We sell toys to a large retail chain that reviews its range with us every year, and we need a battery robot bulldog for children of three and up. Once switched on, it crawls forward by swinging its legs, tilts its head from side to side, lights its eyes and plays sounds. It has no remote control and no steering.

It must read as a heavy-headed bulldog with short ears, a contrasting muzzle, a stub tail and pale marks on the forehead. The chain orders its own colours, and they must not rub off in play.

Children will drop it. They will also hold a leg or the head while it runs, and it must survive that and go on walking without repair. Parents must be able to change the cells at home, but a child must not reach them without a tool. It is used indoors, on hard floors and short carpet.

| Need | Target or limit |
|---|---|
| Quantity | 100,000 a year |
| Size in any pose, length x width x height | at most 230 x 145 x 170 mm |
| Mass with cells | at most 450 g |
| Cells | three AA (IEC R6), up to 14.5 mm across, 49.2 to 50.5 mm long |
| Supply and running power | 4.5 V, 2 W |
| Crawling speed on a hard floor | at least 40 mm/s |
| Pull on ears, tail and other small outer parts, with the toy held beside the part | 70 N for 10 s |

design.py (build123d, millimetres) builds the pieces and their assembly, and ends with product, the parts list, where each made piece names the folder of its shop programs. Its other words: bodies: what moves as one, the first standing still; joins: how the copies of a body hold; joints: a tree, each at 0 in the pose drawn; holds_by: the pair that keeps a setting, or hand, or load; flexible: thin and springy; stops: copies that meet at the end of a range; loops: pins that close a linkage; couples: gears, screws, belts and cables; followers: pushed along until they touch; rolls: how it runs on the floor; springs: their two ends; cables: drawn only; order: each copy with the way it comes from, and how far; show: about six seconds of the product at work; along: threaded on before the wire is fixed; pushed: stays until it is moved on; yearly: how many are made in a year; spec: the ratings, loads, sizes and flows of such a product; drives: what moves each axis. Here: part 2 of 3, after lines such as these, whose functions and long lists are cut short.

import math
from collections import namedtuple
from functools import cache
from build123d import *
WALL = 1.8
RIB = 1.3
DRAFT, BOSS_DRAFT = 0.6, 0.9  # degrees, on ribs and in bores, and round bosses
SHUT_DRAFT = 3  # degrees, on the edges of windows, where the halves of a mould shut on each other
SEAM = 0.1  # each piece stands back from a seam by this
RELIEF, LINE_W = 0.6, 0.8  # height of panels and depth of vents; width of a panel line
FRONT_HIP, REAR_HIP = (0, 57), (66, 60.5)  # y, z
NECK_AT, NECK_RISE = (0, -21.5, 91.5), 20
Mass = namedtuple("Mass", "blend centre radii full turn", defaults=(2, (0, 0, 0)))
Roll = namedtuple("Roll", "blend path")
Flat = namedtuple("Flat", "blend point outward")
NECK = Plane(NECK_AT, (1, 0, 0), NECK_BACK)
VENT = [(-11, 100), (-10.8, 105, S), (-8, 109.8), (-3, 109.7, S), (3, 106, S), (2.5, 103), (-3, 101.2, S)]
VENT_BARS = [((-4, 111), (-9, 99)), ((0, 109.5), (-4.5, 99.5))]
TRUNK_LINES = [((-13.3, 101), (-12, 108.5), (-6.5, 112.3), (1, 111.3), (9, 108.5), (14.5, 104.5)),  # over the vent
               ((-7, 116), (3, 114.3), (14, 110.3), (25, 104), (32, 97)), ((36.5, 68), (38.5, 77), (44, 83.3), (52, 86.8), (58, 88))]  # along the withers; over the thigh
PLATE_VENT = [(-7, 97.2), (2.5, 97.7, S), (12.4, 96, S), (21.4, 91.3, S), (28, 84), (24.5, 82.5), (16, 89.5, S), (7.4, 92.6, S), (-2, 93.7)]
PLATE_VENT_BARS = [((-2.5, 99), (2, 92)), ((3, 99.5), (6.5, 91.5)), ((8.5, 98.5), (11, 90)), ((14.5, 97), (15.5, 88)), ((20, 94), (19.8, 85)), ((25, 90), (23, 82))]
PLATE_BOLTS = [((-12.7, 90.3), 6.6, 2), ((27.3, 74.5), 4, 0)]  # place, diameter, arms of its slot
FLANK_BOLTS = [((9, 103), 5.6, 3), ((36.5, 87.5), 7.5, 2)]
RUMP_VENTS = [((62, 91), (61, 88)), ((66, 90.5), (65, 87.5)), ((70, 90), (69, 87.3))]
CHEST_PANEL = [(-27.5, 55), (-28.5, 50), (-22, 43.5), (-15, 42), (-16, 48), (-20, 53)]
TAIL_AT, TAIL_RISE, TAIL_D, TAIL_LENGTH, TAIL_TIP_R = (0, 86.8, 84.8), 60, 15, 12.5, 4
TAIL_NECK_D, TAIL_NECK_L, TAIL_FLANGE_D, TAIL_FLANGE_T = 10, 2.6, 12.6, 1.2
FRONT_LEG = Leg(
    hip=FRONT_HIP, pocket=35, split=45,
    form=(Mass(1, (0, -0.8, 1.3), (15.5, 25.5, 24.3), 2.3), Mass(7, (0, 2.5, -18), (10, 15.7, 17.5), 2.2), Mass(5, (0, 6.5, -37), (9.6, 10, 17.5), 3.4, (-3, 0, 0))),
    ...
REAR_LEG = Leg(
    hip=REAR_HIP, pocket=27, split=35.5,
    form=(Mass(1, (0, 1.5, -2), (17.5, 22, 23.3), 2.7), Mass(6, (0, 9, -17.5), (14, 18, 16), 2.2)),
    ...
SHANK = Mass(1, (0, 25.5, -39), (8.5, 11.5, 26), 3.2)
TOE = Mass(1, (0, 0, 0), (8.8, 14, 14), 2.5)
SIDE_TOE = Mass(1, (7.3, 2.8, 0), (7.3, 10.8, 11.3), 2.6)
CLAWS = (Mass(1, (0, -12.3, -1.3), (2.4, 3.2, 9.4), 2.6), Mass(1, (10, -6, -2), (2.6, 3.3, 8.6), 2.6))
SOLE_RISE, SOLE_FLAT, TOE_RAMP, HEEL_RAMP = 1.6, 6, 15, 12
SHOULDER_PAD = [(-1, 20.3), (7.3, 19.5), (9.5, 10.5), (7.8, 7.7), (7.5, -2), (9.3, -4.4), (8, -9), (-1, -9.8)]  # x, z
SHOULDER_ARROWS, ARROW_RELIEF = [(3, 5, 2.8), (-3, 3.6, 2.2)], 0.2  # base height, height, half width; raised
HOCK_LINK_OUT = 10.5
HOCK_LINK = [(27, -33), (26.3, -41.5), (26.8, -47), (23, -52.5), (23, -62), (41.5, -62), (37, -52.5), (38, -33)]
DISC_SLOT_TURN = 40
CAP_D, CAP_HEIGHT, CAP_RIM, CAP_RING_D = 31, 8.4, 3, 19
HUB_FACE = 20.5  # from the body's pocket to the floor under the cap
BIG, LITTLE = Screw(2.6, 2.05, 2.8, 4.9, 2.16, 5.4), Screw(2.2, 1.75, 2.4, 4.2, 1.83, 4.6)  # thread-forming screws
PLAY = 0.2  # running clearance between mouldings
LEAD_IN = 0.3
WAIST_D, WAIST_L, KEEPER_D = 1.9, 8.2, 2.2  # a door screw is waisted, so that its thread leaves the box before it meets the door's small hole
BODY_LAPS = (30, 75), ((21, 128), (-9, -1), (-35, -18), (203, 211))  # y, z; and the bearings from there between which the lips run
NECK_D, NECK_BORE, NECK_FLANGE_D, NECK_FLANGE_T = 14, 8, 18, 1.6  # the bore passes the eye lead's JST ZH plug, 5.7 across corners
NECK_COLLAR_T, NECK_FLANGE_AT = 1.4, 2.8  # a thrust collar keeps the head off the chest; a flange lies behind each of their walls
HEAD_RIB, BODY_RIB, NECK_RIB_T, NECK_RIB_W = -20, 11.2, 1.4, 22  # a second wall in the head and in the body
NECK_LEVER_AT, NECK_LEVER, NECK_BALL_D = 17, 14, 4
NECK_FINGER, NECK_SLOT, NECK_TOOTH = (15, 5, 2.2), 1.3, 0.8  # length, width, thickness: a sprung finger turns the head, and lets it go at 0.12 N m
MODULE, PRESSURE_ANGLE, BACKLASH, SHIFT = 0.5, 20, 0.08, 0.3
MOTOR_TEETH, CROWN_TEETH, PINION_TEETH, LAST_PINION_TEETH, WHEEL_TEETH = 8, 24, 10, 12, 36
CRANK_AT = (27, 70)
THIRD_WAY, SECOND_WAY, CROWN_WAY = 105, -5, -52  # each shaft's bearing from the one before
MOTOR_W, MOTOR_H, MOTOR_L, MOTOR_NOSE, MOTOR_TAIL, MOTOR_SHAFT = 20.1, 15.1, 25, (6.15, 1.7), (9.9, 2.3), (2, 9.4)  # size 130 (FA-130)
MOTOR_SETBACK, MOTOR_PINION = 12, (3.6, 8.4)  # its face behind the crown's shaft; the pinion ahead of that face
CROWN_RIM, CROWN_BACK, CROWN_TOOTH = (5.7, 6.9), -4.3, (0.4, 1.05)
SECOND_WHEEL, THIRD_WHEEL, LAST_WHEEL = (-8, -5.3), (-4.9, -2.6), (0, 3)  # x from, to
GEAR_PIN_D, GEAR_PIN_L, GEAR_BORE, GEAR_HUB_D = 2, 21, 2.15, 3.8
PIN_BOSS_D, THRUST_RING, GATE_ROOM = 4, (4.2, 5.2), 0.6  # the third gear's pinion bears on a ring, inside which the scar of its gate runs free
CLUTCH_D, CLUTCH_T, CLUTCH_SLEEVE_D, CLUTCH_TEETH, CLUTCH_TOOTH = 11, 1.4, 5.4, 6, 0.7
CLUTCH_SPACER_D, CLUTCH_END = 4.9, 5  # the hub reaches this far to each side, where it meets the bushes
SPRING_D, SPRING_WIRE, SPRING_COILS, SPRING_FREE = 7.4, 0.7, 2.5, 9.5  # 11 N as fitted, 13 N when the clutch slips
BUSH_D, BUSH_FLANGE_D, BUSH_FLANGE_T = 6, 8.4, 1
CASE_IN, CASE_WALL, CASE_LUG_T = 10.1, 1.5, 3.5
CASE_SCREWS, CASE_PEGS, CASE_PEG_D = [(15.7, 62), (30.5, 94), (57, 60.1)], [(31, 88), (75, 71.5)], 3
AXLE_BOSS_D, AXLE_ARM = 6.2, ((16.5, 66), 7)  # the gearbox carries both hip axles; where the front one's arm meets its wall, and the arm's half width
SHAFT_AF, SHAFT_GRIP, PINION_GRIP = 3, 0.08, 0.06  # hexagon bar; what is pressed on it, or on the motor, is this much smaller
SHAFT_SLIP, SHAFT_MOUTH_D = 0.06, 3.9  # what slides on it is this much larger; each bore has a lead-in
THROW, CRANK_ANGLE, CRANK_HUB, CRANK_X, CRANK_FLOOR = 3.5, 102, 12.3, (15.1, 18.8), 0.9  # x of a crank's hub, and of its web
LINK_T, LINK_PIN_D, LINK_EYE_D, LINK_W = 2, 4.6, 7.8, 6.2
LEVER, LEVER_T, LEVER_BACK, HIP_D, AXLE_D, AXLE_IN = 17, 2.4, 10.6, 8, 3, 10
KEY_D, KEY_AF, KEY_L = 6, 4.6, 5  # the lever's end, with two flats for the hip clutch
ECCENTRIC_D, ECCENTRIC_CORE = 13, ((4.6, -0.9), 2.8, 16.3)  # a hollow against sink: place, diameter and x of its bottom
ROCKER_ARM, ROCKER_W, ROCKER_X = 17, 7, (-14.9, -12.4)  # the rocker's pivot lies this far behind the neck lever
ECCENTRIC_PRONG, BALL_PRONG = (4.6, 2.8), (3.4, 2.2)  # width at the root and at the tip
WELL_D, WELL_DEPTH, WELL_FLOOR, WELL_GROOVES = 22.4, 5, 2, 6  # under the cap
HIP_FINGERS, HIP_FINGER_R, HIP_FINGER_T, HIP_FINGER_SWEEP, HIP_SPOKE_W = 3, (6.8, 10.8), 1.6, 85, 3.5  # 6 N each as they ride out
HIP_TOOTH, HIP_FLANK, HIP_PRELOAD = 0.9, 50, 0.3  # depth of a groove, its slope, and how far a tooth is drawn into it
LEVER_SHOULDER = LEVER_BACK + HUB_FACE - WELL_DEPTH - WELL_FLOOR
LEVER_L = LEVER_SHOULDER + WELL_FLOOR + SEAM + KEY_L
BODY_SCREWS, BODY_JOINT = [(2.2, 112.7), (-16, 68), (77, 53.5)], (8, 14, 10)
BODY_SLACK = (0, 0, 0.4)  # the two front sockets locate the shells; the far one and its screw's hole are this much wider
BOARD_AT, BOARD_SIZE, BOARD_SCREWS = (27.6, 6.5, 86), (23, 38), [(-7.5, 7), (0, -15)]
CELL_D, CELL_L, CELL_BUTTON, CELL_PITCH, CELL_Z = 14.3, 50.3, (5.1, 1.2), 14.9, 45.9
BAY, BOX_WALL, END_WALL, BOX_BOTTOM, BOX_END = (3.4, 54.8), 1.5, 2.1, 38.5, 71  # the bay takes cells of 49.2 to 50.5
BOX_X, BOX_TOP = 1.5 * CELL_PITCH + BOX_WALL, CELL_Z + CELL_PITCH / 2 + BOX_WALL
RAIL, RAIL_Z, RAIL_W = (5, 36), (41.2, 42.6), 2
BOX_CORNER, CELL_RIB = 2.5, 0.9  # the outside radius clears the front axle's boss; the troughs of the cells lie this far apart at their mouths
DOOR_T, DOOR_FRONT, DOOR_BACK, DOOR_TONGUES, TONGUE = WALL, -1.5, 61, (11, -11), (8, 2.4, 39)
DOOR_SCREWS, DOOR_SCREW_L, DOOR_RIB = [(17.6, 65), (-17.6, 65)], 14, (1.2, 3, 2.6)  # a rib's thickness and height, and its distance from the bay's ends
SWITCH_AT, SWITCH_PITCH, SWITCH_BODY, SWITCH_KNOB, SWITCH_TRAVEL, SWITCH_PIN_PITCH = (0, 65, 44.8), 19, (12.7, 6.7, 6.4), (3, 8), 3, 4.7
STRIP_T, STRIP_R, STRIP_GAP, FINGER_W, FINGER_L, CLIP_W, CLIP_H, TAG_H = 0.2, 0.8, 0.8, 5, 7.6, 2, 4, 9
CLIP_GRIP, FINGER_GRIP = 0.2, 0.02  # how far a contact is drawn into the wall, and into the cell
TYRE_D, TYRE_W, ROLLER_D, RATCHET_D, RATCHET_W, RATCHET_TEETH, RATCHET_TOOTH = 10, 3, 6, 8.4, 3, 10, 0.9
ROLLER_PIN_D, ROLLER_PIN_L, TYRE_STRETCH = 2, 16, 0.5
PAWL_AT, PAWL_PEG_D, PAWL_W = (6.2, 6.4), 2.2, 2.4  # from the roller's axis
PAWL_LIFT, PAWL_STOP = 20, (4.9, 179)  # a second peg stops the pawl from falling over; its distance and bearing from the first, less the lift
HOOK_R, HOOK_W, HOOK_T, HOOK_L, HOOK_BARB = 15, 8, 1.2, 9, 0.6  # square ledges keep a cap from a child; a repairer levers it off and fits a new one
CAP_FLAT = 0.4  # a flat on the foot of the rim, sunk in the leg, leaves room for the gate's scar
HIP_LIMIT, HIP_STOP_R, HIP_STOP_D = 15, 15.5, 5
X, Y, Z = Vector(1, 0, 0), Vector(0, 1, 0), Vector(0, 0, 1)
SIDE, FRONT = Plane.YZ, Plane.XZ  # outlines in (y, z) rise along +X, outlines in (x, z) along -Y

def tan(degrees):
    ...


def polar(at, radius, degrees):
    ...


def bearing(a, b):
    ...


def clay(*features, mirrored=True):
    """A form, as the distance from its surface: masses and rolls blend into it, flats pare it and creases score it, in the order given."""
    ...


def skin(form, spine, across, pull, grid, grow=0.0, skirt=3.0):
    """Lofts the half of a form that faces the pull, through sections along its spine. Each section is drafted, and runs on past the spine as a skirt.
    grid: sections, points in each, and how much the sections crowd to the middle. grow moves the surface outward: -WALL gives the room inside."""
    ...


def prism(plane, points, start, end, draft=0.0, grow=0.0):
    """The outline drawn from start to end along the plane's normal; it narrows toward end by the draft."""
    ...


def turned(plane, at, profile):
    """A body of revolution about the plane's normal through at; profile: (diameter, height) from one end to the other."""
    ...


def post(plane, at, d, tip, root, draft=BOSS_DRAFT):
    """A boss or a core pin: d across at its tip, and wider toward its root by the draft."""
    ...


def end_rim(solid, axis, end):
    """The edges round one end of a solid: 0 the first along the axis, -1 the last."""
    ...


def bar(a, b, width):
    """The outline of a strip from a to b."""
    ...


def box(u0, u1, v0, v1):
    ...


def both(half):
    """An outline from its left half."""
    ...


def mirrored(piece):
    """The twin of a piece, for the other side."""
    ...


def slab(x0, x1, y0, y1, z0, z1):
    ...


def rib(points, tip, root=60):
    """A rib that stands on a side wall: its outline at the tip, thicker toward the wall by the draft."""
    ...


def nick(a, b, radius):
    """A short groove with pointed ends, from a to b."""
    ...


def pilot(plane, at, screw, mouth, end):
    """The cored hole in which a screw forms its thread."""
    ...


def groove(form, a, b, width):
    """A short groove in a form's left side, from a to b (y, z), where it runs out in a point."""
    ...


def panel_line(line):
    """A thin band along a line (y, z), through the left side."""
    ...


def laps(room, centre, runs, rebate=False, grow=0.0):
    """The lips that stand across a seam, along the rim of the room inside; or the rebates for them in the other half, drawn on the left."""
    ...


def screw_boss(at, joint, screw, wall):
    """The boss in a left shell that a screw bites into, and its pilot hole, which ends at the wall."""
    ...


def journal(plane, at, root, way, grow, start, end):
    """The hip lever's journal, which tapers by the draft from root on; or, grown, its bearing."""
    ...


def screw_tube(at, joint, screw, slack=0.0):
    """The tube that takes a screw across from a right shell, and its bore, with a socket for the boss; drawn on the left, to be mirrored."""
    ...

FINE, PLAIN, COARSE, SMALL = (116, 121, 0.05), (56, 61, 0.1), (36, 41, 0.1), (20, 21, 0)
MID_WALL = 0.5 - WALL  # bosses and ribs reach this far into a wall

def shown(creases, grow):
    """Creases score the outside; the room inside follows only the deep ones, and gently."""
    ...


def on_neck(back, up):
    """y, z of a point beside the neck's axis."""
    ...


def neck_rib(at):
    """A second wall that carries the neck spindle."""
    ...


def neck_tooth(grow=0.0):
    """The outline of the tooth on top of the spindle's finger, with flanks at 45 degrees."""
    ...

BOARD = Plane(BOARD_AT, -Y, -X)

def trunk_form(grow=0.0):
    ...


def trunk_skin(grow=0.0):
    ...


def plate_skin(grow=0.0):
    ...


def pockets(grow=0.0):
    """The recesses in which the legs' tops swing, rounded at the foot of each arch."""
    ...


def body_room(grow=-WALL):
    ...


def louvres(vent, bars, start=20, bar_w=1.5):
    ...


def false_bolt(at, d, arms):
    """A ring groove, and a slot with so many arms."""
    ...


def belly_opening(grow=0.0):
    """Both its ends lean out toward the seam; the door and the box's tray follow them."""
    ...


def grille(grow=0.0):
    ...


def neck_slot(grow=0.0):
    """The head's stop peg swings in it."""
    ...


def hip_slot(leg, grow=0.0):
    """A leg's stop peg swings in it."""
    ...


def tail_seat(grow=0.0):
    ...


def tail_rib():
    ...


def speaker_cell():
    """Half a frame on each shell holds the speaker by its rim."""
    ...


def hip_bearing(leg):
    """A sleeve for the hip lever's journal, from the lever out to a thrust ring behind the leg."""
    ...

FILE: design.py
def mouth(at, d, x, lead=2 * LEAD_IN):
    """The lead-in of a bore that opens toward the seam at x."""
    return turned(SIDE, at, [(d + 2 * lead, x), (d - 2 * lead, x + 2 * lead)])


@cache
def body_half():
    """What both body shells have in common, drawn on the left."""
    trunk, legs = trunk_form(), (FRONT_LEG, REAR_LEG)
    slots = [neck_slot(), *(hip_slot(leg) for leg in legs)]
    posts = [post(SIDE, at, CASE_PEG_D + 2.6, CASE_IN + CASE_WALL + SEAM, 60) for at in CASE_PEGS]
    rails = [rib(box(*RAIL, z, z + 1.2), BOX_X + PLAY) for z in (RAIL_Z[0] - 1.2 - SEAM, RAIL_Z[1] + SEAM)]
    with BuildPart() as half:
        add(trunk_skin())
        add(slab(-20, 0, -70, 120, 0, 150), mode=Mode.SUBTRACT)
        add(Compound([*louvres(VENT, VENT_BARS), *map(panel_line, TRUNK_LINES), *(s for bolt in FLANK_BOLTS for s in false_bolt(*bolt))]) - trunk_skin(-RELIEF), mode=Mode.SUBTRACT)
        add([groove(trunk, a, b, 1.6) for a, b in RUMP_VENTS], mode=Mode.SUBTRACT)
        add(trunk_skin(RELIEF) & prism(SIDE, CHEST_PANEL, 8, 40, 1))
        add(plate_skin() - (Compound([*louvres(PLATE_VENT, PLATE_VENT_BARS), *(s for bolt in PLATE_BOLTS for s in false_bolt(*bolt))]) - plate_skin(-RELIEF)))
        for pocket in pockets():
            add(pocket, mode=Mode.SUBTRACT)
        add(body_room().cut(neck_rib(BODY_RIB), speaker_cell(), tail_rib(), *posts, *rails), mode=Mode.SUBTRACT)
        add([hip_bearing(leg) for leg in legs])
        add([journal(SIDE, leg.hip, leg.pocket - LEVER_BACK, 1, PLAY, 0, LEVER_BACK + 2) for leg in legs], mode=Mode.SUBTRACT)
        add([post(SIDE, at, CASE_PEG_D + PLAY, CASE_IN + CASE_WALL, inside_wall(at) - 1, -DRAFT) for at in CASE_PEGS], mode=Mode.SUBTRACT)
        add([*(mouth(leg.hip, HIP_D + PLAY, link_x(leg)) for leg in legs), *(mouth(at, CASE_PEG_D + PLAY, CASE_OUT + SEAM) for at in CASE_PEGS)], mode=Mode.SUBTRACT)
        add([post(NECK, (0, 0), NECK_D + PLAY, -2, BODY_RIB + 3, 0), tail_seat(), belly_opening(), *grille(), *slots], mode=Mode.SUBTRACT)
    return half.part


def board_screws():
    return [tuple(BOARD.from_local_coords(at))[1:] for at in BOARD_SCREWS]


def inside_wall(at):
    """x of the room's left side at y, z."""
    return max(p.X for p, _ in body_room().find_intersection_points(Axis((0, *at), X)))


def make_left_body_shell():
    bosses, pilots = zip(*(screw_boss(at, x, BIG, inside_wall(at) - 1) for at, x in zip(BODY_SCREWS, BODY_JOINT)),
                         *(screw_boss(at, BOARD_AT[0], LITTLE, inside_wall(at)) for at in board_screws()))
    with BuildPart() as shell:
        add(body_half())
        add(body_room(MID_WALL) & Compound(bosses))
        add(laps(trunk_skin(-WALL), *BODY_LAPS))
        add(pilots, mode=Mode.SUBTRACT)
    return shell.part


def make_right_body_shell():
    tubes, bores = zip(*(screw_tube(at, x, BIG, slack) for at, x, slack in zip(BODY_SCREWS, BODY_JOINT, BODY_SLACK)))
    with BuildPart() as shell:
        add(body_half())
        add((body_room(MID_WALL) + slab(-30, 1, -90, 120, 30, 150)) & Compound(tubes))
        add([*bores, *laps(trunk_skin(-WALL), *BODY_LAPS, True)], mode=Mode.SUBTRACT)
        mirror(about=Plane.YZ, mode=Mode.REPLACE)
    return shell.part


def make_tail():
    """A hollow stub; the body shells close round its neck."""
    r, neck, rim, end = TAIL_D / 2, TAIL_NECK_D / 2, TAIL_FLANGE_D / 2, -TAIL_NECK_L - TAIL_FLANGE_T
    with BuildPart() as tail:
        with BuildSketch(Plane.XZ):
            with BuildLine():
                Polyline((r, 2 * SEAM), (neck, SEAM), (neck, -TAIL_NECK_L), (rim, -TAIL_NECK_L - 0.06), (rim, end + 0.12), (neck - 1.5, end),
                         (neck - 1.8, 3), (1.8, TAIL_LENGTH - 2.5), (0, TAIL_LENGTH - 2.5), (0, TAIL_LENGTH))
                Spline((0, TAIL_LENGTH), (TAIL_TIP_R, TAIL_LENGTH - 2.2), (r - 1.4, 6), (r, 2 * SEAM), tangents=((1, 0), (0.2, -1)))
            make_face()
        revolve(axis=Axis.Z)
    return tail.part


# ---------------------------------------------------------------- Legs


def leg_form(leg, side, creases=()):
    """One half of a leg: side 1 is the outer shell, side -1 the inner cover, which is flat toward the body."""
    return clay(*leg.form, *(creases if side > 0 else [Flat(3, (leg.split - leg.pocket - 0.6, 0, 0), X)]))


@cache
def leg_skin(leg, side, grow=0.0):
    grid = (100, 81, 0.2) if side > 0 and grow == 0 else (48, 41, 0.15)
    return skin(leg_form(leg, side, shown(leg.creases, grow)), leg.spine, Y, X, grid, grow, 3 - grow / 4)


@cache
def lump_skin(mass, grow, skirt):
    """A toe, a claw or a shank."""
    centre = Vector(mass.centre)
    return skin(clay(mass, mirrored=False), [centre - Z, centre + Z], Y, X, SMALL, grow, skirt - grow / 4)


def lumps(leg, grow=0.0):
    paw = [Pos(0, *leg.paw) * lump_skin(mass, grow, skirt) for mass, skirt in ((TOE, 4), (SIDE_TOE, 9))]
    return paw + [lump_skin(SHANK, grow, 5)] * (leg is REAR_LEG)


def on_paw(leg, at):
    """A point of a leg, given from its roller's axis with the paw level."""
    return tuple(Vector(leg.roller) + Vector(at).rotate(Axis.Z, -leg.rest))[:2]


def above_sole(leg, rise=0.0):
    """The sole is flat beside the roller, and ramps up toward toe and heel."""
    low, half, far = SOLE_RISE - TYRE_D / 2, SOLE_FLAT / 2, 50
    corners = [(-far, low + (far - half) * tan(TOE_RAMP)), (-half, low), (half, low), (far, low + (far - half) * tan(HEEL_RAMP)), (far, 100), (-far, 100)]
    return prism(SIDE, [on_paw(leg, corner) for corner in corners], -12, 30, 1, 12 * tan(1) - rise)


def strut(ends):
    """A false damper: a ribbed rod that lies on the leg."""
    (y0, z0), (y1, z1) = ends[:2]
    beads = [Mass(0.4, (ends[2] + (ends[3] - ends[2]) * t, y0 + (y1 - y0) * t, z0 + (z1 - z0) * t), (3, 3, 1.5), 2.4) for t in (0.12, 0.26, 0.4, 0.54)]
    rod = Roll(0.5, ((ends[2], y0, z0, 2), (ends[3], y1, z1, 2)))
    return skin(clay(rod, *beads), [p[:3] for p in rod.path], Y, X, (70, 13, 0.2), 0, ends[2] + 1)


def joint_disc(leg, side, grow=0.0):
    """The false elbow or hock."""
    at, d, out = leg.disc
    out, d = out - 3 * (side < 0) + grow, d + 2 * grow
    face = [(d - 1.4, out), (d * 0.62, out), (d * 0.62 - 0.6, out - 0.5), (d * 0.62 - 2, out - 0.5), (d * 0.62 - 2.6, out)] if grow == 0 else [(d - 1, out - 0.3)]
    disc = turned(SIDE, at, [(d + 0.5, grow / 4 - 1.3), (d, out - 0.8), *face])
    slot = bar(*(polar(at, way * (d * 0.31 - 1.9), DISC_SLOT_TURN) for way in (1, -1)), LINE_W)
    return disc if grow else disc - prism(SIDE, slot, out - 0.5, out + 1)


def hock_link(side, grow=0.0):
    return prism(SIDE, HOCK_LINK, grow / 4 - 1.6, HOCK_LINK_OUT - 2 * (side < 0) + grow, 2, grow)


@cache
def leg_room(leg, side, grow=-WALL):
    room = leg_skin(leg, side, grow)
    for lump in (*lumps(leg, grow), joint_disc(leg, side, grow), *[hock_link(side, grow)] * (leg is REAR_LEG)):
        room += lump
    return room & above_sole(leg, -grow)


def pawl_at(leg):
    return on_paw(leg, PAWL_AT)


def pawl_stop(leg):
    distance, way = PAWL_STOP
    return on_paw(leg, polar(PAWL_AT, distance, way - PAWL_LIFT))


def roller_window(leg, grow=0.0):
    y, z = leg.roller
    return prism(SIDE, box(y - TYRE_D / 2 - 0.7, y + TYRE_D / 2 + 0.7, z - 12, z + 2), RATCHET_W / 2 + TYRE_W + PLAY + grow, -2, -SHUT_DRAFT, grow)


def cap_floor(leg):
    return leg.pocket + HUB_FACE - leg.split


def leg_half(leg, side, inside, holes):
    """Half a leg, drawn on +X. inside: its own bosses; holes: its own bores and recesses."""
    roller_side, paw = RATCHET_W / 2 + TYRE_W + PLAY, Pos(0, *leg.paw)
    with BuildPart() as half:
        add(leg_skin(leg, side))
        if side > 0:
            slots = [slot for vent, bars in leg.vents for slot in louvres(vent, bars, 4, 1.1)] + [prism(SIDE, leg.dent, 4, 20)] * (leg is FRONT_LEG)
            add(Compound(slots) - leg_skin(leg, side, -RELIEF), mode=Mode.SUBTRACT)
        for lump in (*lumps(leg), *(paw * lump_skin(claw, 0, claw.centre[0] * 0.9 + 2.1) for claw in CLAWS), joint_disc(leg, side)):
            add(lump)
        if leg is REAR_LEG:
            add(hock_link(side) - prism(SIDE, leg.dent, HOCK_LINK_OUT - RELIEF, 20))
        if side > 0:
            add(strut(leg.strut))
        if side > 0 and leg is FRONT_LEG:
            add(leg_skin(leg, side, RELIEF) & prism(FRONT, SHOULDER_PAD, 10, 40))
            add(leg_skin(leg, side, RELIEF + ARROW_RELIEF) & Compound([prism(FRONT, [(3.5 - w, z), (3.5 + w, z), (3.5, z + h)], 15, 40) for z, h, w in SHOULDER_ARROWS]))
        add(above_sole(leg) & slab(0, 40, -70, 70, -70, 70), mode=Mode.INTERSECT)
        add(leg_room(leg, side).cut(post(SIDE, leg.roller, ROLLER_PIN_D + 2.4, roller_side, 20), *inside), mode=Mode.SUBTRACT)
        add([roller_window(leg), post(SIDE, leg.roller, ROLLER_PIN_D + 0.02, ROLLER_PIN_L / 2 + PLAY, roller_side - 1), *holes], mode=Mode.SUBTRACT)
    return half.part


def hip_key(grow=0.0):
    """The end of the hip lever, with its two flats; or, grown, the socket for it."""
    flats = prism(Plane.XY, box(-KEY_D, KEY_D, -KEY_AF / 2, KEY_AF / 2), 0, KEY_L, DRAFT, grow / 2)
    return post(Plane.XY, (0, 0), KEY_D + grow, 0, KEY_L, -DRAFT) & flats


def hip_tooth(depth, inner, outer):
    """A ridge along +X, which hangs from z = 0 to that depth."""
    return prism(SIDE, both([(0.3 + (depth + 0.5) / tan(HIP_FLANK), 0.5), (0.3, -depth)]), inner, outer)


def well(leg, grow=0.0):
    """The hip clutch lies in it."""
    return post(SIDE, (0, 0), WELL_D + 2 * grow, cap_floor(leg) - WELL_DEPTH - grow, cap_floor(leg) + 1)


def hook_slots(leg):
    floor, r = cap_floor(leg), HOOK_R
    return [prism(SIDE, box(way * (r - HOOK_T - HOOK_BARB - PLAY), way * (r + 0.05), -HOOK_W / 2 - PLAY, HOOK_W / 2 + PLAY), floor + 0.5, floor - HOOK_L - 1, -DRAFT) for way in (1, -1)]


def cap_recess(leg, grow=0.0):
    return post(SIDE, (0, 0), CAP_D + 2 * PLAY + 2 * grow, cap_floor(leg) - grow, 30, 3)


@cache
def leg_shell(leg):
    """The outer half: the cap's seat with two catches, a grooved well for the hip clutch, screw bosses, the pawl's peg and its stop, and the seam's lips."""
    floor, r = cap_floor(leg), HOOK_R
    bottom, pegs = floor - WELL_DEPTH, ((pawl_at(leg), PAWL_PEG_D + 1.6), (pawl_stop(leg), PAWL_PEG_D + 0.6))
    bosses, pilots = zip(*(screw_boss(at, 0.05, LITTLE, 7.3) for at in leg.screws))
    catches = [rib(box(way * r, way * (r + WALL), -HOOK_W / 2 - 1.5, HOOK_W / 2 + 1.5), floor - HOOK_L + PLAY, 20) for way in (1, -1)]
    seat = post(SIDE, (0, 0), CAP_D + 2 * WALL + 0.4, floor - WALL, 30, 3).fuse(post(SIDE, (0, 0), WELL_D + 2 * RIB, bottom - WELL_FLOOR, floor), *catches)
    notch = hip_tooth(HIP_TOOTH, HIP_FINGER_R[0] - PLAY, HIP_FINGER_R[1] + PLAY)
    grooves = [on_x((0, 0), bottom, leg.lever - leg.rest + 360 * k / WELL_GROOVES) * notch for k in range(WELL_GROOVES)]
    with BuildPart() as shell:
        add(leg_half(leg, 1, [seat, *bosses, *(post(SIDE, at, d, PAWL_W / 2 + PLAY, 20) for at, d in pegs)], [cap_recess(leg), *pilots]))
        add([*hook_slots(leg), well(leg), post(SIDE, (0, 0), KEY_D + SEAM, bottom - WELL_FLOOR - 1, floor, 0), *grooves], mode=Mode.SUBTRACT)
        add([*(post(SIDE, at, PAWL_PEG_D - 0.05, -PAWL_W / 2 - SEAM, PAWL_W) for at, _ in pegs), *leg_laps(leg)])
    return shell.part


def leg_laps(leg, *rebate):
    return laps(leg_skin(leg, 1, -WALL), (0, 0), leg.laps, *rebate)


def cover_tubes(leg):
    return zip(*(screw_tube(at, -0.05, LITTLE) for at in leg.screws))


@cache
def leg_cover(leg):
    """The inner half, with a sleeve on the hip lever, a stop peg and two sunken screws."""
    tubes, bores = cover_tubes(leg)
    wall = leg.split - leg.pocket
    sleeve, pad = post(SIDE, (0, 0), HIP_D + 3, 3, 20), post(SIDE, pawl_at(leg), PAWL_PEG_D + 1.6, PAWL_W / 2 + PLAY, 20)
    with BuildPart() as cover:
        add(leg_half(leg, -1, [sleeve, pad, *tubes], [journal(SIDE, (0, 0), wall + LEVER_BACK, -1, SEAM, LEVER_BACK - 1, LEVER_BACK + wall)]))
        add([post(SIDE, polar((0, 0), HIP_STOP_R, leg.stop - leg.rest), HIP_STOP_D - 0.05, wall + WALL, wall - 1.7), *(tube & slab(-5, 1, -70, 70, -70, 70) for tube in tubes)])
        add([*bores, *leg_laps(leg, True)], mode=Mode.SUBTRACT)
    return cover.part


def make_front_left_leg():
    return leg_shell(FRONT_LEG)


def make_front_right_leg():
    return mirrored(leg_shell(FRONT_LEG))


def make_rear_left_leg():
    return leg_shell(REAR_LEG)


def make_rear_right_leg():
    return mirrored(leg_shell(REAR_LEG))


def make_front_left_cover():
    return mirrored(leg_cover(FRONT_LEG))


def make_front_right_cover():
    return leg_cover(FRONT_LEG)


def make_rear_left_cover():
    return mirrored(leg_cover(REAR_LEG))


def make_rear_right_cover():
    return leg_cover(REAR_LEG)

def make_hip_clutch():
    """A hub on the lever's flats, which holds the leg on, with three sprung fingers; their teeth lie in the grooves of the leg's well."""
    (inner, outer), hub_d = HIP_FINGER_R, KEY_D + 2 * HIP_FINGER_T
    with BuildPart() as clutch:
        with BuildSketch():
            with PolarLocations(0, HIP_FINGERS):
                SlotArc(Edge.make_circle((inner + outer) / 2, start_angle=0, end_angle=HIP_FINGER_SWEEP), outer - inner)
            with PolarLocations(0, HIP_FINGERS, HIP_FINGER_SWEEP):
                Rectangle((inner + outer) / 2, HIP_SPOKE_W, align=(Align.MIN, Align.CENTER))
        extrude(amount=HIP_FINGER_T)
        add(post(Plane.XY, (0, 0), hub_d, KEY_L + HIP_FINGER_T, 0))
        with PolarLocations(0, HIP_FINGERS):
            add(hip_tooth(SEAM + HIP_TOOTH + HIP_PRELOAD, inner + 0.7, outer - 0.7))
        add([hip_key(0.04), post(Plane.XY, (0, 0), BIG.clear, 0, 10, 0)], mode=Mode.SUBTRACT)
    return clutch.part


def make_hub_cap():
    """A dome with a sunken ring and three spokes; two hooks at its rim snap into the leg."""
    r, ring, back, tip = CAP_D / 2, CAP_RING_D / 2, HOOK_R - HOOK_T, HOOK_R + HOOK_BARB
    with BuildPart() as cap:
        with BuildSketch(Plane.XZ):
            with BuildLine():
                Spline((r, 0), (r - 0.5, CAP_RIM), (r - 2.5, CAP_RIM + 2.2), (ring + 0.6, CAP_HEIGHT - 1.6), tangents=((-0.03, 1), (-1, 0.3)))
                Line((ring + 0.6, CAP_HEIGHT - 1.6), (ring - 0.3, CAP_HEIGHT - 2.4))
                TangentArc((0, CAP_HEIGHT), (ring - 0.3, CAP_HEIGHT - 2.4), tangent=(1, 0))
                Line((0, CAP_HEIGHT), (0, CAP_HEIGHT - WALL))
                Spline((0, CAP_HEIGHT - WALL), (ring, CAP_HEIGHT - 4), (r - 2.2, CAP_RIM - 0.8), (r - HOOK_T - 0.4, 0), tangents=((1, 0), (0.15, -1)))
                Line((r - HOOK_T - 0.4, 0), (r, 0))
            make_face()
        revolve(axis=Axis.Z)
        with PolarLocations(0, 3, 90):
            add(nick(Vector(3.4, 0, CAP_HEIGHT - 0.6), Vector(r - 3, 0, CAP_HEIGHT - 2.7), 1.15))
        with BuildSketch(Plane.XZ):
            Polygon((back, 0), (back + 0.12, -HOOK_L - 2), (HOOK_R - 0.2, -HOOK_L - 2), (tip, -HOOK_L - 0.4), (tip, -HOOK_L), (HOOK_R, -HOOK_L), (HOOK_R, 0), align=None)
            mirror(about=Plane.YZ)
        extrude(amount=HOOK_W / 2, both=True)
        split(bisect_by=Plane((0, r - CAP_FLAT, 0), z_dir=(0, 1, tan(1))), keep=Keep.BOTTOM)
    return cap.part


# ---------------------------------------------------------------- Drive. Round pieces are drawn about Z, which lies along X in the toy.

THIRD_AT = polar(CRANK_AT, MODULE * (WHEEL_TEETH + LAST_PINION_TEETH) / 2, THIRD_WAY)
SECOND_AT = polar(THIRD_AT, MODULE * (WHEEL_TEETH + PINION_TEETH) / 2, SECOND_WAY)
CROWN_AT = polar(SECOND_AT, MODULE * (WHEEL_TEETH + PINION_TEETH) / 2, CROWN_WAY)
MOTOR = Plane((0, CROWN_AT[0] + MOTOR_SETBACK, CROWN_AT[1]), X, -Y)
CROWN_PITCH_X = -MODULE * (MOTOR_TEETH / 2 + SHIFT)
CROWN_ROOT_X = CROWN_PITCH_X - 1.3 * MODULE
GEAR_END = SECOND_WHEEL[0]
CASE_OUT = CASE_IN + CASE_WALL
ROCKER_AT = on_neck(NECK_LEVER_AT + ROCKER_ARM, 0)
SHAFT_END = CRANK_X[1] - CRANK_FLOOR


def teeth(count, shift):
    """The outline of an involute gear, with a tooth on +X."""
    pitch, lean = MODULE * count / 2, math.radians(PRESSURE_ANGLE)
    base, root, tip = pitch * math.cos(lean), pitch - MODULE * (1.25 - shift), pitch + MODULE * (1 + shift) - 0.1 * (count <= PINION_TEETH)
    involute = lambda a: math.tan(a) - a
    half = lambda r: math.degrees((MODULE * (math.pi / 2 + 2 * shift * math.tan(lean)) - BACKLASH) / (2 * pitch) + involute(lean) - involute(math.acos(min(1, base / r))))
    foot, edges = max(base, root), []
    for middle in (360 * k / count for k in range(count)):
        up, down = ([polar((0, 0), r, middle + side * half(r)) for r in (foot, (foot + tip) / 2, tip)] for side in (-1, 1))
        rim = [polar((0, 0), root, a) for a in (middle - half(root), middle + half(root), middle + 360 / count - half(root))]
        edges += [Edge.make_three_point_arc(*up), Edge.make_line(up[2], down[2]), Edge.make_three_point_arc(*down[::-1]), Edge.make_line(*rim[1:])]
        edges += [Edge.make_line(rim[0], up[0]), Edge.make_line(down[0], rim[1])] if root < base else []
    return Face(Wire(edges))


def toothed(count, shift, x0, x1):
    return Solid.extrude(Pos(0, 0, x0) * teeth(count, shift), (0, 0, x1 - x0))


def hub(d, z0, z1):
    return post(Plane.XY, (0, 0), d, z0, z1, 0)


def hexagon(start, end, grow):
    """A bore for the crankshaft, with a lead-in at its start."""
    bore = prism(Plane.XY, [polar((0, 0), (SHAFT_AF + grow) / math.sqrt(3), a) for a in range(0, 360, 60)], start, end)
    return bore + turned(Plane.XY, (0, 0), [(SHAFT_MOUTH_D, start), (SHAFT_MOUTH_D - 2, start + math.copysign(1, end - start))])


def make_motor_pinion():
    near, far = MOTOR_PINION
    with BuildPart() as pinion:
        add(toothed(MOTOR_TEETH, SHIFT, near, far))
        add(hub(GEAR_HUB_D + 1.6, near - 1.2, near))
        add(hub(MOTOR_SHAFT[0] - PINION_GRIP, 0, far), mode=Mode.SUBTRACT)  # pressed on the 2 mm shaft of a 130 motor
    return pinion.part


def make_crown_gear():
    (inner, outer), (tip, root) = CROWN_RIM, CROWN_TOOTH
    with BuildPart() as gear:
        add([toothed(PINION_TEETH, SHIFT, GEAR_END, CROWN_BACK), hub(2 * outer + 0.4, CROWN_BACK, CROWN_ROOT_X), hub(GEAR_HUB_D, CROWN_BACK, 0)])
        with PolarLocations(0, CROWN_TEETH):
            add(prism(SIDE, both([(root / 2, CROWN_ROOT_X), (tip / 2, CROWN_PITCH_X + MODULE)]), inner, outer))
        add(hub(GEAR_BORE, GEAR_END, 0), mode=Mode.SUBTRACT)
    return gear.part


def make_second_gear():
    with BuildPart() as gear:
        add([toothed(WHEEL_TEETH, -SHIFT, GEAR_END + PLAY, SECOND_WHEEL[1]), toothed(PINION_TEETH, SHIFT, SECOND_WHEEL[1], THIRD_WHEEL[1] + PLAY), hub(GEAR_HUB_D, GEAR_END, GEAR_END + 1)])
        add(hub(GEAR_BORE, GEAR_END, 0), mode=Mode.SUBTRACT)
    return gear.part


def make_third_gear():
    with BuildPart() as gear:
        add([toothed(WHEEL_TEETH, -SHIFT, *THIRD_WHEEL), toothed(LAST_PINION_TEETH, SHIFT, THIRD_WHEEL[1], LAST_WHEEL[1] + PLAY), hub(GEAR_HUB_D, GEAR_END, THIRD_WHEEL[0])])
        add(hub(GEAR_BORE, GEAR_END, LAST_WHEEL[1] + 1), mode=Mode.SUBTRACT)
    return gear.part


def clutch_teeth(grow):
    """Radial ridges with 45 degree flanks: they ride out of the output gear against the spring when a leg is held."""
    ridge = prism(SIDE, both([(CLUTCH_TOOTH + 0.3 + grow, 0), (0.3, CLUTCH_TOOTH + grow)]), CLUTCH_SLEEVE_D / 2 + 1 - grow, CLUTCH_D / 2 - 0.2 + grow)
    return [Rot(0, 0, 360 * k / CLUTCH_TEETH) * ridge for k in range(CLUTCH_TEETH)]


def make_output_gear():
    with BuildPart() as gear:
        add(toothed(WHEEL_TEETH, -SHIFT, *LAST_WHEEL))
        add([hub(CLUTCH_SLEEVE_D + PLAY, *LAST_WHEEL), *clutch_teeth(0.03)], mode=Mode.SUBTRACT)
    return gear.part


def make_clutch_hub():
    """It slides on the shaft between the two bushes; the cranks hold all three together against the spring."""
    with BuildPart() as clutch:
        add([hub(CLUTCH_SPACER_D, -CLUTCH_END, 0), hub(CLUTCH_D, -CLUTCH_T, 0), hub(CLUTCH_SLEEVE_D, 0, CLUTCH_END), *clutch_teeth(0)])
        add(hexagon(CLUTCH_END, -CLUTCH_END, SHAFT_SLIP), mode=Mode.SUBTRACT)
    return clutch.part


SPRING_L = CASE_IN - SEAM - BUSH_FLANGE_T - LAST_WHEEL[1]


def make_clutch_spring():
    with BuildPart() as spring:
        with BuildSketch():
            Circle(SPRING_D / 2)
            Circle(SPRING_D / 2 - SPRING_WIRE, mode=Mode.SUBTRACT)
        extrude(amount=SPRING_L)
    return spring.part


BUSH_SPIGOT = CASE_IN - SEAM - CLUTCH_END


def make_shaft_bush():
    """A round journal on the hexagon shaft, with its flange inside the gearbox's wall; the left one also seats the clutch spring."""
    with BuildPart() as bush:
        add([hub(CLUTCH_SLEEVE_D, -BUSH_SPIGOT, 0), hub(BUSH_FLANGE_D, -BUSH_FLANGE_T, 0), hub(BUSH_D, 0, CRANK_HUB - CASE_IN + SEAM)])
        add(hexagon(-BUSH_SPIGOT, CRANK_HUB, SHAFT_SLIP), mode=Mode.SUBTRACT)
    return bush.part


def make_crankshaft():
    with BuildPart() as shaft:
        with BuildSketch():
            RegularPolygon(SHAFT_AF / 2, 6, major_radius=False)
        extrude(amount=SHAFT_END, both=True)
    return shaft.part


def rod(d, length):
    with BuildPart() as wire:
        Cylinder(d / 2, length)
    return wire.part


def axle_length(leg):
    return 2 * (leg.pocket - LEVER_BACK + AXLE_IN - PLAY)


def make_gear_pin():
    return rod(GEAR_PIN_D, GEAR_PIN_L)


def make_front_axle():
    return rod(AXLE_D, axle_length(FRONT_LEG))


def make_rear_axle():
    return rod(AXLE_D, axle_length(REAR_LEG))


def link_x(leg):
    """The inner face of a leg's link."""
    return leg.pocket - LEVER_BACK + LEVER_T + PLAY


def link_length(leg):
    return round(math.dist(CRANK_AT, polar(leg.hip, LEVER, leg.lever)), 1)


PIN_END = LINK_T + 2 * PLAY  # a link's pin stands this far out from its shoulder
ECCENTRIC_WAY = bearing(ROCKER_AT, CRANK_AT)  # as drawn the eccentric points away from the rocker's pivot, and the head is level


def crank_on(hub_at, hub_d):
    """One pin carries the rear link and, outside it, the front link. Both cranks are pressed to the bottom of their bores at once, in a jig that holds their pins opposed."""
    (inner, outer), end = CRANK_X, link_x(FRONT_LEG) - PLAY + PIN_END
    with BuildPart() as crank:
        with BuildSketch(Plane.XY.offset(inner)):
            SlotCenterPoint((THROW / 2, 0), (THROW, 0), LINK_EYE_D)
        extrude(amount=outer - inner, taper=1)
        add([post(Plane.XY, hub_at, hub_d, CRANK_HUB, inner, 0), post(Plane.XY, (THROW, 0), LINK_PIN_D, outer, end, -DRAFT)])
        add([hexagon(CRANK_HUB, SHAFT_END, -SHAFT_GRIP), pilot(Plane.XY, (THROW, 0), LITTLE, end, outer)], mode=Mode.SUBTRACT)
    return crank.part


def make_left_crank():
    return crank_on((0, 0), LINK_EYE_D - 0.6)


def make_right_crank():
    """Its hub is the eccentric that works the head."""
    at, d, bottom = ECCENTRIC_CORE
    with BuildPart() as crank:
        add(crank_on(polar((0, 0), THROW, CRANK_ANGLE + 180 - ECCENTRIC_WAY), ECCENTRIC_D))
        add(post(Plane.XY, at, d, bottom, CRANK_HUB), mode=Mode.SUBTRACT)
    return crank.part


def flat_link(leg, boss):
    length = link_length(leg)
    with BuildPart() as link:
        with BuildSketch():
            with Locations((length / 2, 0)):
                Rectangle(length, LINK_W)
            with Locations((0, 0), (length, 0)):
                Circle(LINK_EYE_D / 2)
        extrude(amount=LINK_T)
        if boss:
            add(post(Plane.XY, (0, 0), LINK_EYE_D - 0.6, -boss, 0))
        with Locations((0, 0), (length, 0)):
            Hole((LINK_PIN_D + PLAY) / 2)
    return link.part


def make_front_link():
    """Its long eye spaces the rear link on the crank pin."""
    return flat_link(FRONT_LEG, link_x(FRONT_LEG) - link_x(REAR_LEG) - LINK_T - PLAY)


def make_rear_link():
    return flat_link(REAR_LEG, 0)


def make_hip_lever():
    """Lever and journal; the leg turns on a step of the journal, and the hip clutch is keyed to its end."""
    with BuildPart() as lever:
        with BuildSketch():
            with Locations((LEVER / 2, 0)):
                Rectangle(LEVER, LINK_EYE_D - 1.4)
            Circle(HIP_D / 2 + 1.5)
            with Locations((LEVER, 0)):
                Circle(LINK_EYE_D / 2)
        extrude(amount=LEVER_T)
        add([journal(Plane.XY, (0, 0), 0, 1, 0, 1, LEVER_SHOULDER), hub(KEY_D, LEVER_SHOULDER, LEVER_L - KEY_L), Pos(0, 0, LEVER_L - KEY_L) * hip_key()])
        chamfer(lever.faces().sort_by(Axis.Z)[-1].edges(), LEAD_IN)
        add(post(Plane.XY, (LEVER, 0), LINK_PIN_D, 0, LEVER_T + PIN_END, 0))
        add([post(Plane.XY, (0, 0), AXLE_D + PLAY, AXLE_IN, 0), pilot(Plane.XY, (0, 0), BIG, LEVER_L, AXLE_IN - 1), pilot(Plane.XY, (LEVER, 0), LITTLE, LEVER_T + PIN_END, 0)], mode=Mode.SUBTRACT)
    return lever.part


def make_head_rocker():
    """A see-saw with a fork on the eccentric and a fork on the neck lever's ball."""
    shaft = math.dist(ROCKER_AT, CRANK_AT)
    forks = [(ECCENTRIC_WAY, shaft - THROW - 0.5, shaft + THROW + 1.5, ECCENTRIC_D + PLAY, *ECCENTRIC_PRONG),
             (180 - NECK_RISE, ROCKER_ARM - 0.8, ROCKER_ARM + 2.2, NECK_BALL_D + PLAY, *BALL_PRONG)]
    with BuildPart() as rocker:
        with BuildSketch(Plane.XY.offset(ROCKER_X[0])):
            Circle(LINK_EYE_D / 2 + 0.8)
            for way, near, far, gap, root, tip in forks:
                with Locations(Rot(0, 0, way)):
                    Rectangle(near, ROCKER_W, align=(Align.MIN, Align.CENTER))
                    with Locations((near, 0)):
                        Circle(gap / 2 + root)
                        Rectangle(far - near, gap + 2 * tip, align=(Align.MIN, Align.CENTER))
                        Circle(gap / 2, mode=Mode.SUBTRACT)
                        Rectangle(far, gap, align=(Align.MIN, Align.CENTER), mode=Mode.SUBTRACT)
                    with Locations((far, 0)):
                        Rectangle(far, 3 * gap, align=(Align.MIN, Align.CENTER), mode=Mode.SUBTRACT)
            Circle((LINK_PIN_D + PLAY) / 2, mode=Mode.SUBTRACT)
        extrude(amount=ROCKER_X[1] - ROCKER_X[0])
    return rocker.part


NECK_FRONT, NECK_END = HEAD_RIB - 1.5, NECK_LEVER_AT + 2.5


def neck_bore():
    return post(Plane.XY, (0, 0), NECK_BORE, NECK_FRONT, NECK_END + 0.5, DRAFT)


def make_neck_spindle():
    """A hollow spindle with a ball lever at its rear end. Two slits free a finger in its front end, whose tooth lies in a notch of the head's rib."""
    long, wide, thick = NECK_FINGER
    along = NECK_FRONT - 1, HEAD_RIB + long
    rings = [(-NECK_FLANGE_AT - NECK_FLANGE_T, NECK_FLANGE_T), (-NECK_COLLAR_T / 2, NECK_COLLAR_T), (NECK_FLANGE_AT, NECK_FLANGE_T)]
    with BuildPart() as spindle:
        add(hub(NECK_D, NECK_FRONT, NECK_END))
        for z, t in rings:
            add(turned(Plane.XY, (0, 0), [(NECK_BORE, z - 0.05), (NECK_FLANGE_D, z + 0.05), (NECK_FLANGE_D, z + t - 0.05), (NECK_BORE, z + t + 0.05)]))
        add([prism(FRONT, box(way * wide / 2, way * (wide / 2 + NECK_SLOT), *along), 0, NECK_D, -DRAFT) for way in (1, -1)], mode=Mode.SUBTRACT)
        add(prism(FRONT, box(-wide / 2 - 0.5, wide / 2 + 0.5, *along), NECK_BORE / 2 + thick, NECK_D, -DRAFT), mode=Mode.SUBTRACT)
        add(prism(Plane.XY, neck_tooth(), NECK_FRONT, HEAD_RIB + 1.5))
        add(turned(SIDE, (0, NECK_LEVER_AT), [(NECK_BALL_D + 0.4, -NECK_D / 2 + 1), (NECK_BALL_D - 1.2, -NECK_LEVER)]))
        with Locations((-NECK_LEVER, 0, NECK_LEVER_AT)):
            Sphere(NECK_BALL_D / 2)
        add(neck_bore(), mode=Mode.SUBTRACT)
    return spindle.part


def motor_bay(grow, start, end):
    return box(MOTOR.origin.Y + start, MOTOR.origin.Y + end, MOTOR.origin.Z - MOTOR_H / 2 - grow, MOTOR.origin.Z + MOTOR_H / 2 + grow)


def motor_window(grow=0.0):
    """The gearbox is open over the motor's tags."""
    _, y, z = MOTOR.origin
    return prism(SIDE, box(y + MOTOR_L - 3, y + MOTOR_L + 5, z + 0.5, z + MOTOR_H), CASE_IN + grow, -1, -SHUT_DRAFT, grow)


def gear_room(grow, side):
    """The room that the gears need, rounded at its floor, with the wall's thickness added as grow."""
    wheel, crown = MODULE * (WHEEL_TEETH + 2) + 1.2, 2 * CROWN_RIM[1] + 1.8
    rounds = [post(SIDE, at, d + 2 * grow, side, 0) for at, d in ((CRANK_AT, wheel), (THIRD_AT, wheel), (SECOND_AT, wheel), (CROWN_AT, crown))]
    room = prism(SIDE, motor_bay(grow + 0.3, -MOTOR_SETBACK - 12, grow - CASE_WALL - SEAM), side, 0, -DRAFT).fuse(*rounds)
    return room.fillet(CASE_WALL / 2 + grow, end_rim(room, Axis.X, -1))


def motor_room(grow, start, end, side):
    """It is rounded along the motor's can, and square where the motor's ends bear."""
    room = prism(SIDE, motor_bay(grow, start, end), side, 0, -DRAFT)
    return room.fillet(CASE_WALL / 2 + grow, end_rim(room, Axis.X, -1).sort_by(SortBy.LENGTH)[2:])


def gearbox_half(pin_seats, lugs, holes):
    """Half the gearbox, drawn on the left. pin_seats: the diameter of each pin's boss, and x at which it ends."""
    pins, hips, (root, wide) = (CROWN_AT, SECOND_AT, THIRD_AT), (FRONT_HIP, REAR_HIP), AXLE_ARM
    with BuildPart() as half:
        add([*(post(SIDE, at, AXLE_BOSS_D, CASE_OUT - 1, 0) for at in hips), prism(SIDE, bar(FRONT_HIP, root, WALL), wide, 0, -1)])
        add([gear_room(CASE_WALL, CASE_OUT), motor_room(CASE_WALL, -5, MOTOR_L + SEAM + CASE_WALL, CASE_OUT), *lugs])
        add([gear_room(0, CASE_IN), motor_room(SEAM, -SEAM, MOTOR_L + SEAM, CASE_IN)], mode=Mode.SUBTRACT)
        add(motor_window(), mode=Mode.SUBTRACT)
        add([post(MOTOR, (0, 0), MOTOR_NOSE[0] + SEAM, -1, 3, 0), post(MOTOR, (0, 0), MOTOR_TAIL[0] + SEAM, -MOTOR_L - 3, -MOTOR_L + 1, 0)], mode=Mode.SUBTRACT)
        add([post(SIDE, at, *seat, CASE_IN + 1) for at, seat in zip(pins, pin_seats)])
        add([turned(SIDE, at, [(CASE_PEG_D, CASE_IN + 1), (CASE_PEG_D, CASE_OUT + 2.7), (CASE_PEG_D - 2 * LEAD_IN, CASE_OUT + 3)]) for at in CASE_PEGS])
        add([*(post(SIDE, at, GEAR_PIN_D + 0.02, GEAR_PIN_L / 2 + SEAM, -3) for at in pins), post(SIDE, CRANK_AT, BUSH_D + PLAY, 0, CASE_OUT, 0), *holes], mode=Mode.SUBTRACT)
        add([post(SIDE, at, AXLE_D + SEAM, 0, CASE_OUT, DRAFT) for at in hips], mode=Mode.SUBTRACT)
    return half.part


def screw_lugs(height):
    """Bosses outside the gearbox's wall, each webbed to it."""
    webs = [prism(SIDE, bar(at, polar(at, 5, bearing(at, inward)), LITTLE.boss), height - 0.5, 0, -1) for at, inward in zip(CASE_SCREWS, (CRANK_AT, (30, 81), (57, 70)))]
    return [*(post(SIDE, at, LITTLE.boss + 1, height, 0, 1) for at in CASE_SCREWS), *webs]


def make_left_gearbox_half():
    ring = LAST_WHEEL[1] + 2 * PLAY
    return gearbox_half([(PIN_BOSS_D, PLAY), (PIN_BOSS_D, THIRD_WHEEL[1] + 2 * PLAY), (THRUST_RING[1], ring)], screw_lugs(8),
                        [post(SIDE, THIRD_AT, THRUST_RING[0], ring + GATE_ROOM, 0), *(pilot(SIDE, at, LITTLE, 0, 8) for at in CASE_SCREWS)])


def make_right_gearbox_half():
    """It also carries the head rocker's pivot."""
    shoulder, end = -ROCKER_X[1] - SEAM, -ROCKER_X[0] + PLAY
    pivot = turned(SIDE, ROCKER_AT, [(LINK_EYE_D - 0.6, 0), (LINK_EYE_D - 1, shoulder), (LINK_PIN_D, shoulder), (LINK_PIN_D, end)])
    return mirrored(gearbox_half([(PIN_BOSS_D, PLAY - GEAR_END)] * 3, [pivot, *screw_lugs(CASE_LUG_T)],
                                 [pilot(SIDE, ROCKER_AT, LITTLE, end, 0), *(post(SIDE, at, LITTLE.clear, 0, CASE_LUG_T) for at in CASE_SCREWS)]))


# ---- Paw rollers

RATCHET_STEP, RATCHET_ROOT = 360 / RATCHET_TEETH, RATCHET_D / 2 - RATCHET_TOOTH
RATCHET_FACE = 84  # the tooth that the pawl stands behind


def make_roller():
    with BuildPart() as roller:
        with BuildSketch():
            Polygon(*(polar((0, 0), r, RATCHET_FACE + k * RATCHET_STEP + a) for k in range(RATCHET_TEETH) for r, a in ((RATCHET_ROOT, -12), (RATCHET_ROOT, 0), (RATCHET_D / 2, 0), (RATCHET_D / 2, 4))), align=None)
        extrude(amount=RATCHET_W / 2, both=True)
        Cylinder(ROLLER_D / 2, RATCHET_W + 2 * TYRE_W)
        chamfer(roller.edges().filter_by(GeomType.CIRCLE).group_by(Axis.Z)[0] + roller.edges().filter_by(GeomType.CIRCLE).group_by(Axis.Z)[-1], LEAD_IN)
        Hole((ROLLER_PIN_D + PLAY) / 2)
    return roller.part


def make_tyre():
    with BuildPart() as tyre:
        Cylinder(TYRE_D / 2, TYRE_W - PLAY)
        fillet(tyre.edges().filter_by(GeomType.CIRCLE), 0.5)
        Hole((ROLLER_D - TYRE_STRETCH) / 2)
    return tyre.part


def make_pawl():
    """It lies on the ratchet by its weight, and blocks the roller from running backward. A tooth lifts it by half the way to its stop."""
    tip = polar((0, 0), RATCHET_ROOT, RATCHET_FACE - 6)
    corners = [tip, (tip[0] + 0.05, tip[1] + 1.5), polar(PAWL_AT, 1.9, 120), polar(PAWL_AT, 1.5, 290)]
    with BuildPart() as pawl:
        with BuildSketch():
            Polygon(*((u - PAWL_AT[0], v - PAWL_AT[1]) for u, v in corners[::-1]), align=None)
            Circle(PAWL_PEG_D / 2 + 1.1)
            Circle((PAWL_PEG_D + PLAY) / 2, mode=Mode.SUBTRACT)
        extrude(amount=PAWL_W / 2, both=True)
    return pawl.part


# ---------------------------------------------------------------- Battery box and boards

BAY_X = BOX_X - BOX_WALL
DECK_TOP, CLIP_SEAT = BOX_BOTTOM + BOX_WALL, BOX_BOTTOM + STRIP_T + STRIP_R
CONTACT_W = FINGER_W + 2 * (STRIP_GAP + CLIP_W)
FINGER_REACH = (BAY[1] - BAY[0] - CELL_L) / 2 - STRIP_T + CLIP_GRIP / 2 + FINGER_GRIP
FINGER_LEAN = math.degrees(math.asin(FINGER_REACH / FINGER_L))
DOOR_CUP_D, DOOR_CUP_H = BIG.head_d + 3, BIG.head_h + DOOR_T
DOOR_X, DOOR_BOTTOM = BOX_X - PLAY, BOX_BOTTOM - DOOR_T
DOOR_SEAT = DOOR_BOTTOM + BIG.head_h
DOOR_BOSS_TOP = DOOR_SEAT + DOOR_SCREW_L + 0.7


def switch_screws():
    return [(SWITCH_AT[0] + way * SWITCH_PITCH / 2, SWITCH_AT[1]) for way in (1, -1)]


def pointed(half, y, way):
    """An edge that follows an end of the belly's opening: from y at both sides it comes to a point, that way."""
    return [(way * half, y), (0, y + way * half * tan(SHUT_DRAFT)), (-way * half, y)]


def rounded(block, radius, open_end):
    """A block with its edges rounded, but for the rim of its open end: 0 the bottom, -1 the top."""
    return block.fillet(radius, block.edges() - end_rim(block, Axis.Z, open_end))


def make_battery_box():
    """The bay is open below; behind it a tray carries the switch and the door's screws. Its side rails slide into the body shells."""
    (front, back), cup_top, (sx, sy, sz) = BAY, DOOR_BOTTOM + DOOR_CUP_H, SWITCH_AT
    notch = CELL_PITCH + CONTACT_W / 2 + PLAY
    near, far = (CELL_PITCH - CELL_RIB) / 2, (CELL_PITCH + CELL_RIB) / 2
    troughs = [(-BAY_X, -far), (-near, near), (far, BAY_X)]
    tray = [*((way * (BAY_X - 0.1), back + END_WALL - 0.02) for way in (-1, 1)), *pointed(BAY_X - 0.1, BOX_END - BOX_WALL, 1)]
    with BuildPart() as case:
        add(rounded(prism(Plane.XY, box(-BOX_X, BOX_X, front - END_WALL, back + END_WALL), BOX_BOTTOM, BOX_TOP, DRAFT), BOX_CORNER, 0))
        add(prism(Plane.XY, [(-BOX_X, back - 2), (BOX_X, back - 2), *pointed(BOX_X, BOX_END, 1)], BOX_BOTTOM, BOX_BOTTOM + 6, DRAFT))
        add([rounded(prism(Plane.XY, box(*trough, front, back), BOX_BOTTOM, BOX_TOP - BOX_WALL, DRAFT), BOX_WALL / 2, 0) for trough in troughs], mode=Mode.SUBTRACT)
        add(prism(Plane.XY, box(-CELL_PITCH, CELL_PITCH, front, back), BOX_BOTTOM, CELL_Z + 3, DRAFT), mode=Mode.SUBTRACT)  # the ribs between the cells end here
        add(rounded(prism(Plane.XY, tray, DECK_TOP, BOX_BOTTOM + 7, -DRAFT), BOX_WALL / 2, -1), mode=Mode.SUBTRACT)
        add([slab(-notch, notch, y0, y1, BOX_BOTTOM, CLIP_SEAT) for y0, y1 in ((0, front + 1), (back - 1, back + END_WALL + 0.5))], mode=Mode.SUBTRACT)
        add(slab(-notch, notch, back + END_WALL - 0.02, back + END_WALL + 1.2, BOX_BOTTOM, DECK_TOP + 1), mode=Mode.SUBTRACT)
        for way in (1, -1):
            add(slab(*sorted((way * (BOX_X - 1), way * (BOX_X + RAIL_W))), *RAIL, *RAIL_Z))
        for at, beside in zip(DOOR_SCREWS, switch_screws()):
            add([post(Plane.XY, at, DOOR_CUP_D + 2.6, cup_top + 1.3, DECK_TOP - 1), post(Plane.XY, at, BIG.boss, DOOR_BOSS_TOP, cup_top)])
            add([post(Plane.XY, beside, LITTLE.boss, sz, DECK_TOP - 1), prism(Plane.XY, bar(at, beside, 3), DECK_TOP - 1, cup_top + 1.3)])
            add([post(Plane.XY, at, DOOR_CUP_D + 0.5, cup_top, BOX_BOTTOM - 1), post(Plane.XY, at, BIG.clear, DOOR_SEAT + WAIST_L, cup_top - 1),
                 pilot(Plane.XY, at, BIG, DOOR_SEAT + WAIST_L, DOOR_BOSS_TOP), pilot(Plane.XY, beside, LITTLE, sz, BOX_BOTTOM)], mode=Mode.SUBTRACT)
        add(slab(sx - (SWITCH_KNOB[0] + SWITCH_TRAVEL + 1) / 2, sx + (SWITCH_KNOB[0] + SWITCH_TRAVEL + 1) / 2, sy - 2, sy + 2, 0, 60), mode=Mode.SUBTRACT)
    return case.part


def door_edge(x):
    """y of the door's front edge."""
    return DOOR_FRONT - (DOOR_X - abs(x)) * tan(SHUT_DRAFT)


def make_battery_door():
    """Two tongues hook over the belly's edge, and a captive screw holds each rear corner. Four ribs stand beside the cells."""
    (wide, long, high), (thick, tall, short) = TONGUE, DOOR_RIB
    beside_wall = BAY_X - PLAY - thick / 2
    tongue = prism(SIDE, [(0, BOX_BOTTOM - 1), (1.2, BOX_BOTTOM - 1), (1.2, high + 1.4), (-long, high + 1.4), (-long, high + 0.4), (0, high)], -wide / 2, wide / 2)
    with BuildPart() as door:
        with BuildSketch(Plane.XY.offset(DOOR_BOTTOM)):
            Polygon(*pointed(DOOR_X, DOOR_FRONT, -1), (DOOR_X, DOOR_BACK), (-DOOR_X, DOOR_BACK), align=None)
            with Locations(*((x, y - 4) for x, y in DOOR_SCREWS)):
                SlotCenterToCenter(6, 2 * (DOOR_X - DOOR_SCREWS[0][0]), rotation=90)
        extrude(amount=DOOR_T)
        add([post(Plane.XY, at, DOOR_CUP_D, DOOR_BOTTOM + DOOR_CUP_H, BOX_BOTTOM) for at in DOOR_SCREWS])
        for x in (beside_wall, CELL_PITCH / 2, -CELL_PITCH / 2, -beside_wall):
            add(prism(Plane.XY, box(x - thick / 2, x + thick / 2, BAY[0] + short, BAY[1] - short), BOX_BOTTOM, BOX_BOTTOM + tall, 1))
        add([Pos(x, door_edge(x)) * Rot(0, 0, math.copysign(SHUT_DRAFT, x)) * tongue for x in DOOR_TONGUES])
        for at in DOOR_SCREWS:
            add([post(Plane.XY, at, BIG.head_d + 0.4, DOOR_SEAT, 0, 0), post(Plane.XY, at, KEEPER_D, 0, 60, 0)], mode=Mode.SUBTRACT)
    return door.part


CLIP_BASE = END_WALL - CLIP_GRIP - 2 * STRIP_R  # the flat under the box's wall


def flange(x0, x1, way, bends):
    """A leg of a contact on the side way of its base. bends: the angle of each, and the flat after it."""
    at, heading, stations = (way * CLIP_BASE / 2, STRIP_T / 2), 90 - 90 * way, []
    for angle, flat in bends:
        side = math.copysign(90, way * angle)
        centre = polar(at, STRIP_R + STRIP_T / 2, heading + side)
        stations.append([(polar(centre, STRIP_R + STRIP_T / 2, heading - side + way * a), heading + way * a) for a in (0, angle / 2, angle)])
        start, heading = stations[-1][-1]
        at = polar(start, flat, heading)
        stations.append([(start, heading), (at, heading)])
    faces = [[[polar(p, STRIP_T / 2, h + side) for p, h in run] for run in stations] for side in (90, -90)]
    edges = [Edge.make_three_point_arc(*run) if len(run) > 2 else Edge.make_line(*run) for face in faces for run in face]
    edges += [Edge.make_line(*(face[k][k] for face in faces)) for k in (0, -1)]
    return Solid.extrude(SIDE.offset(x0) * Face(Wire(edges)), (x1 - x0, 0, 0))


def contact_legs(cells):
    """x from, x to, side and bends of each leg: a back, and for each cell a spring finger between two clips."""
    xs = [CELL_PITCH * (k - (cells - 1) / 2) for k in range(cells)]
    legs = [(xs[0] - CONTACT_W / 2, xs[-1] + CONTACT_W / 2, -1, [(90, TAG_H if cells == 1 else CLIP_H)])]
    for x in xs:
        legs += [(x - FINGER_W / 2, x + FINGER_W / 2, 1, [(90, 2 * STRIP_T), (-FINGER_LEAN, FINGER_L)]),
                 (x - CONTACT_W / 2, x - CONTACT_W / 2 + CLIP_W, 1, [(90, CLIP_H)]), (x + CONTACT_W / 2 - CLIP_W, x + CONTACT_W / 2, 1, [(90, CLIP_H)])]
    return legs


TAG_HOLE_D, TAG_HOLE_Z = 1.4, STRIP_T + STRIP_R + TAG_H - 2


def contact(cells):
    """It clips over the lower edge of the box's end wall."""
    legs = contact_legs(cells)
    with BuildPart() as strip:
        add([slab(*legs[0][:2], -CLIP_BASE / 2, CLIP_BASE / 2, 0, STRIP_T), *(flange(*leg) for leg in legs)])
        if cells == 1:
            add(post(FRONT, (0, TAG_HOLE_Z), TAG_HOLE_D, 0, 3, 0), mode=Mode.SUBTRACT)
    return strip.part


def make_end_contact():
    return contact(1)
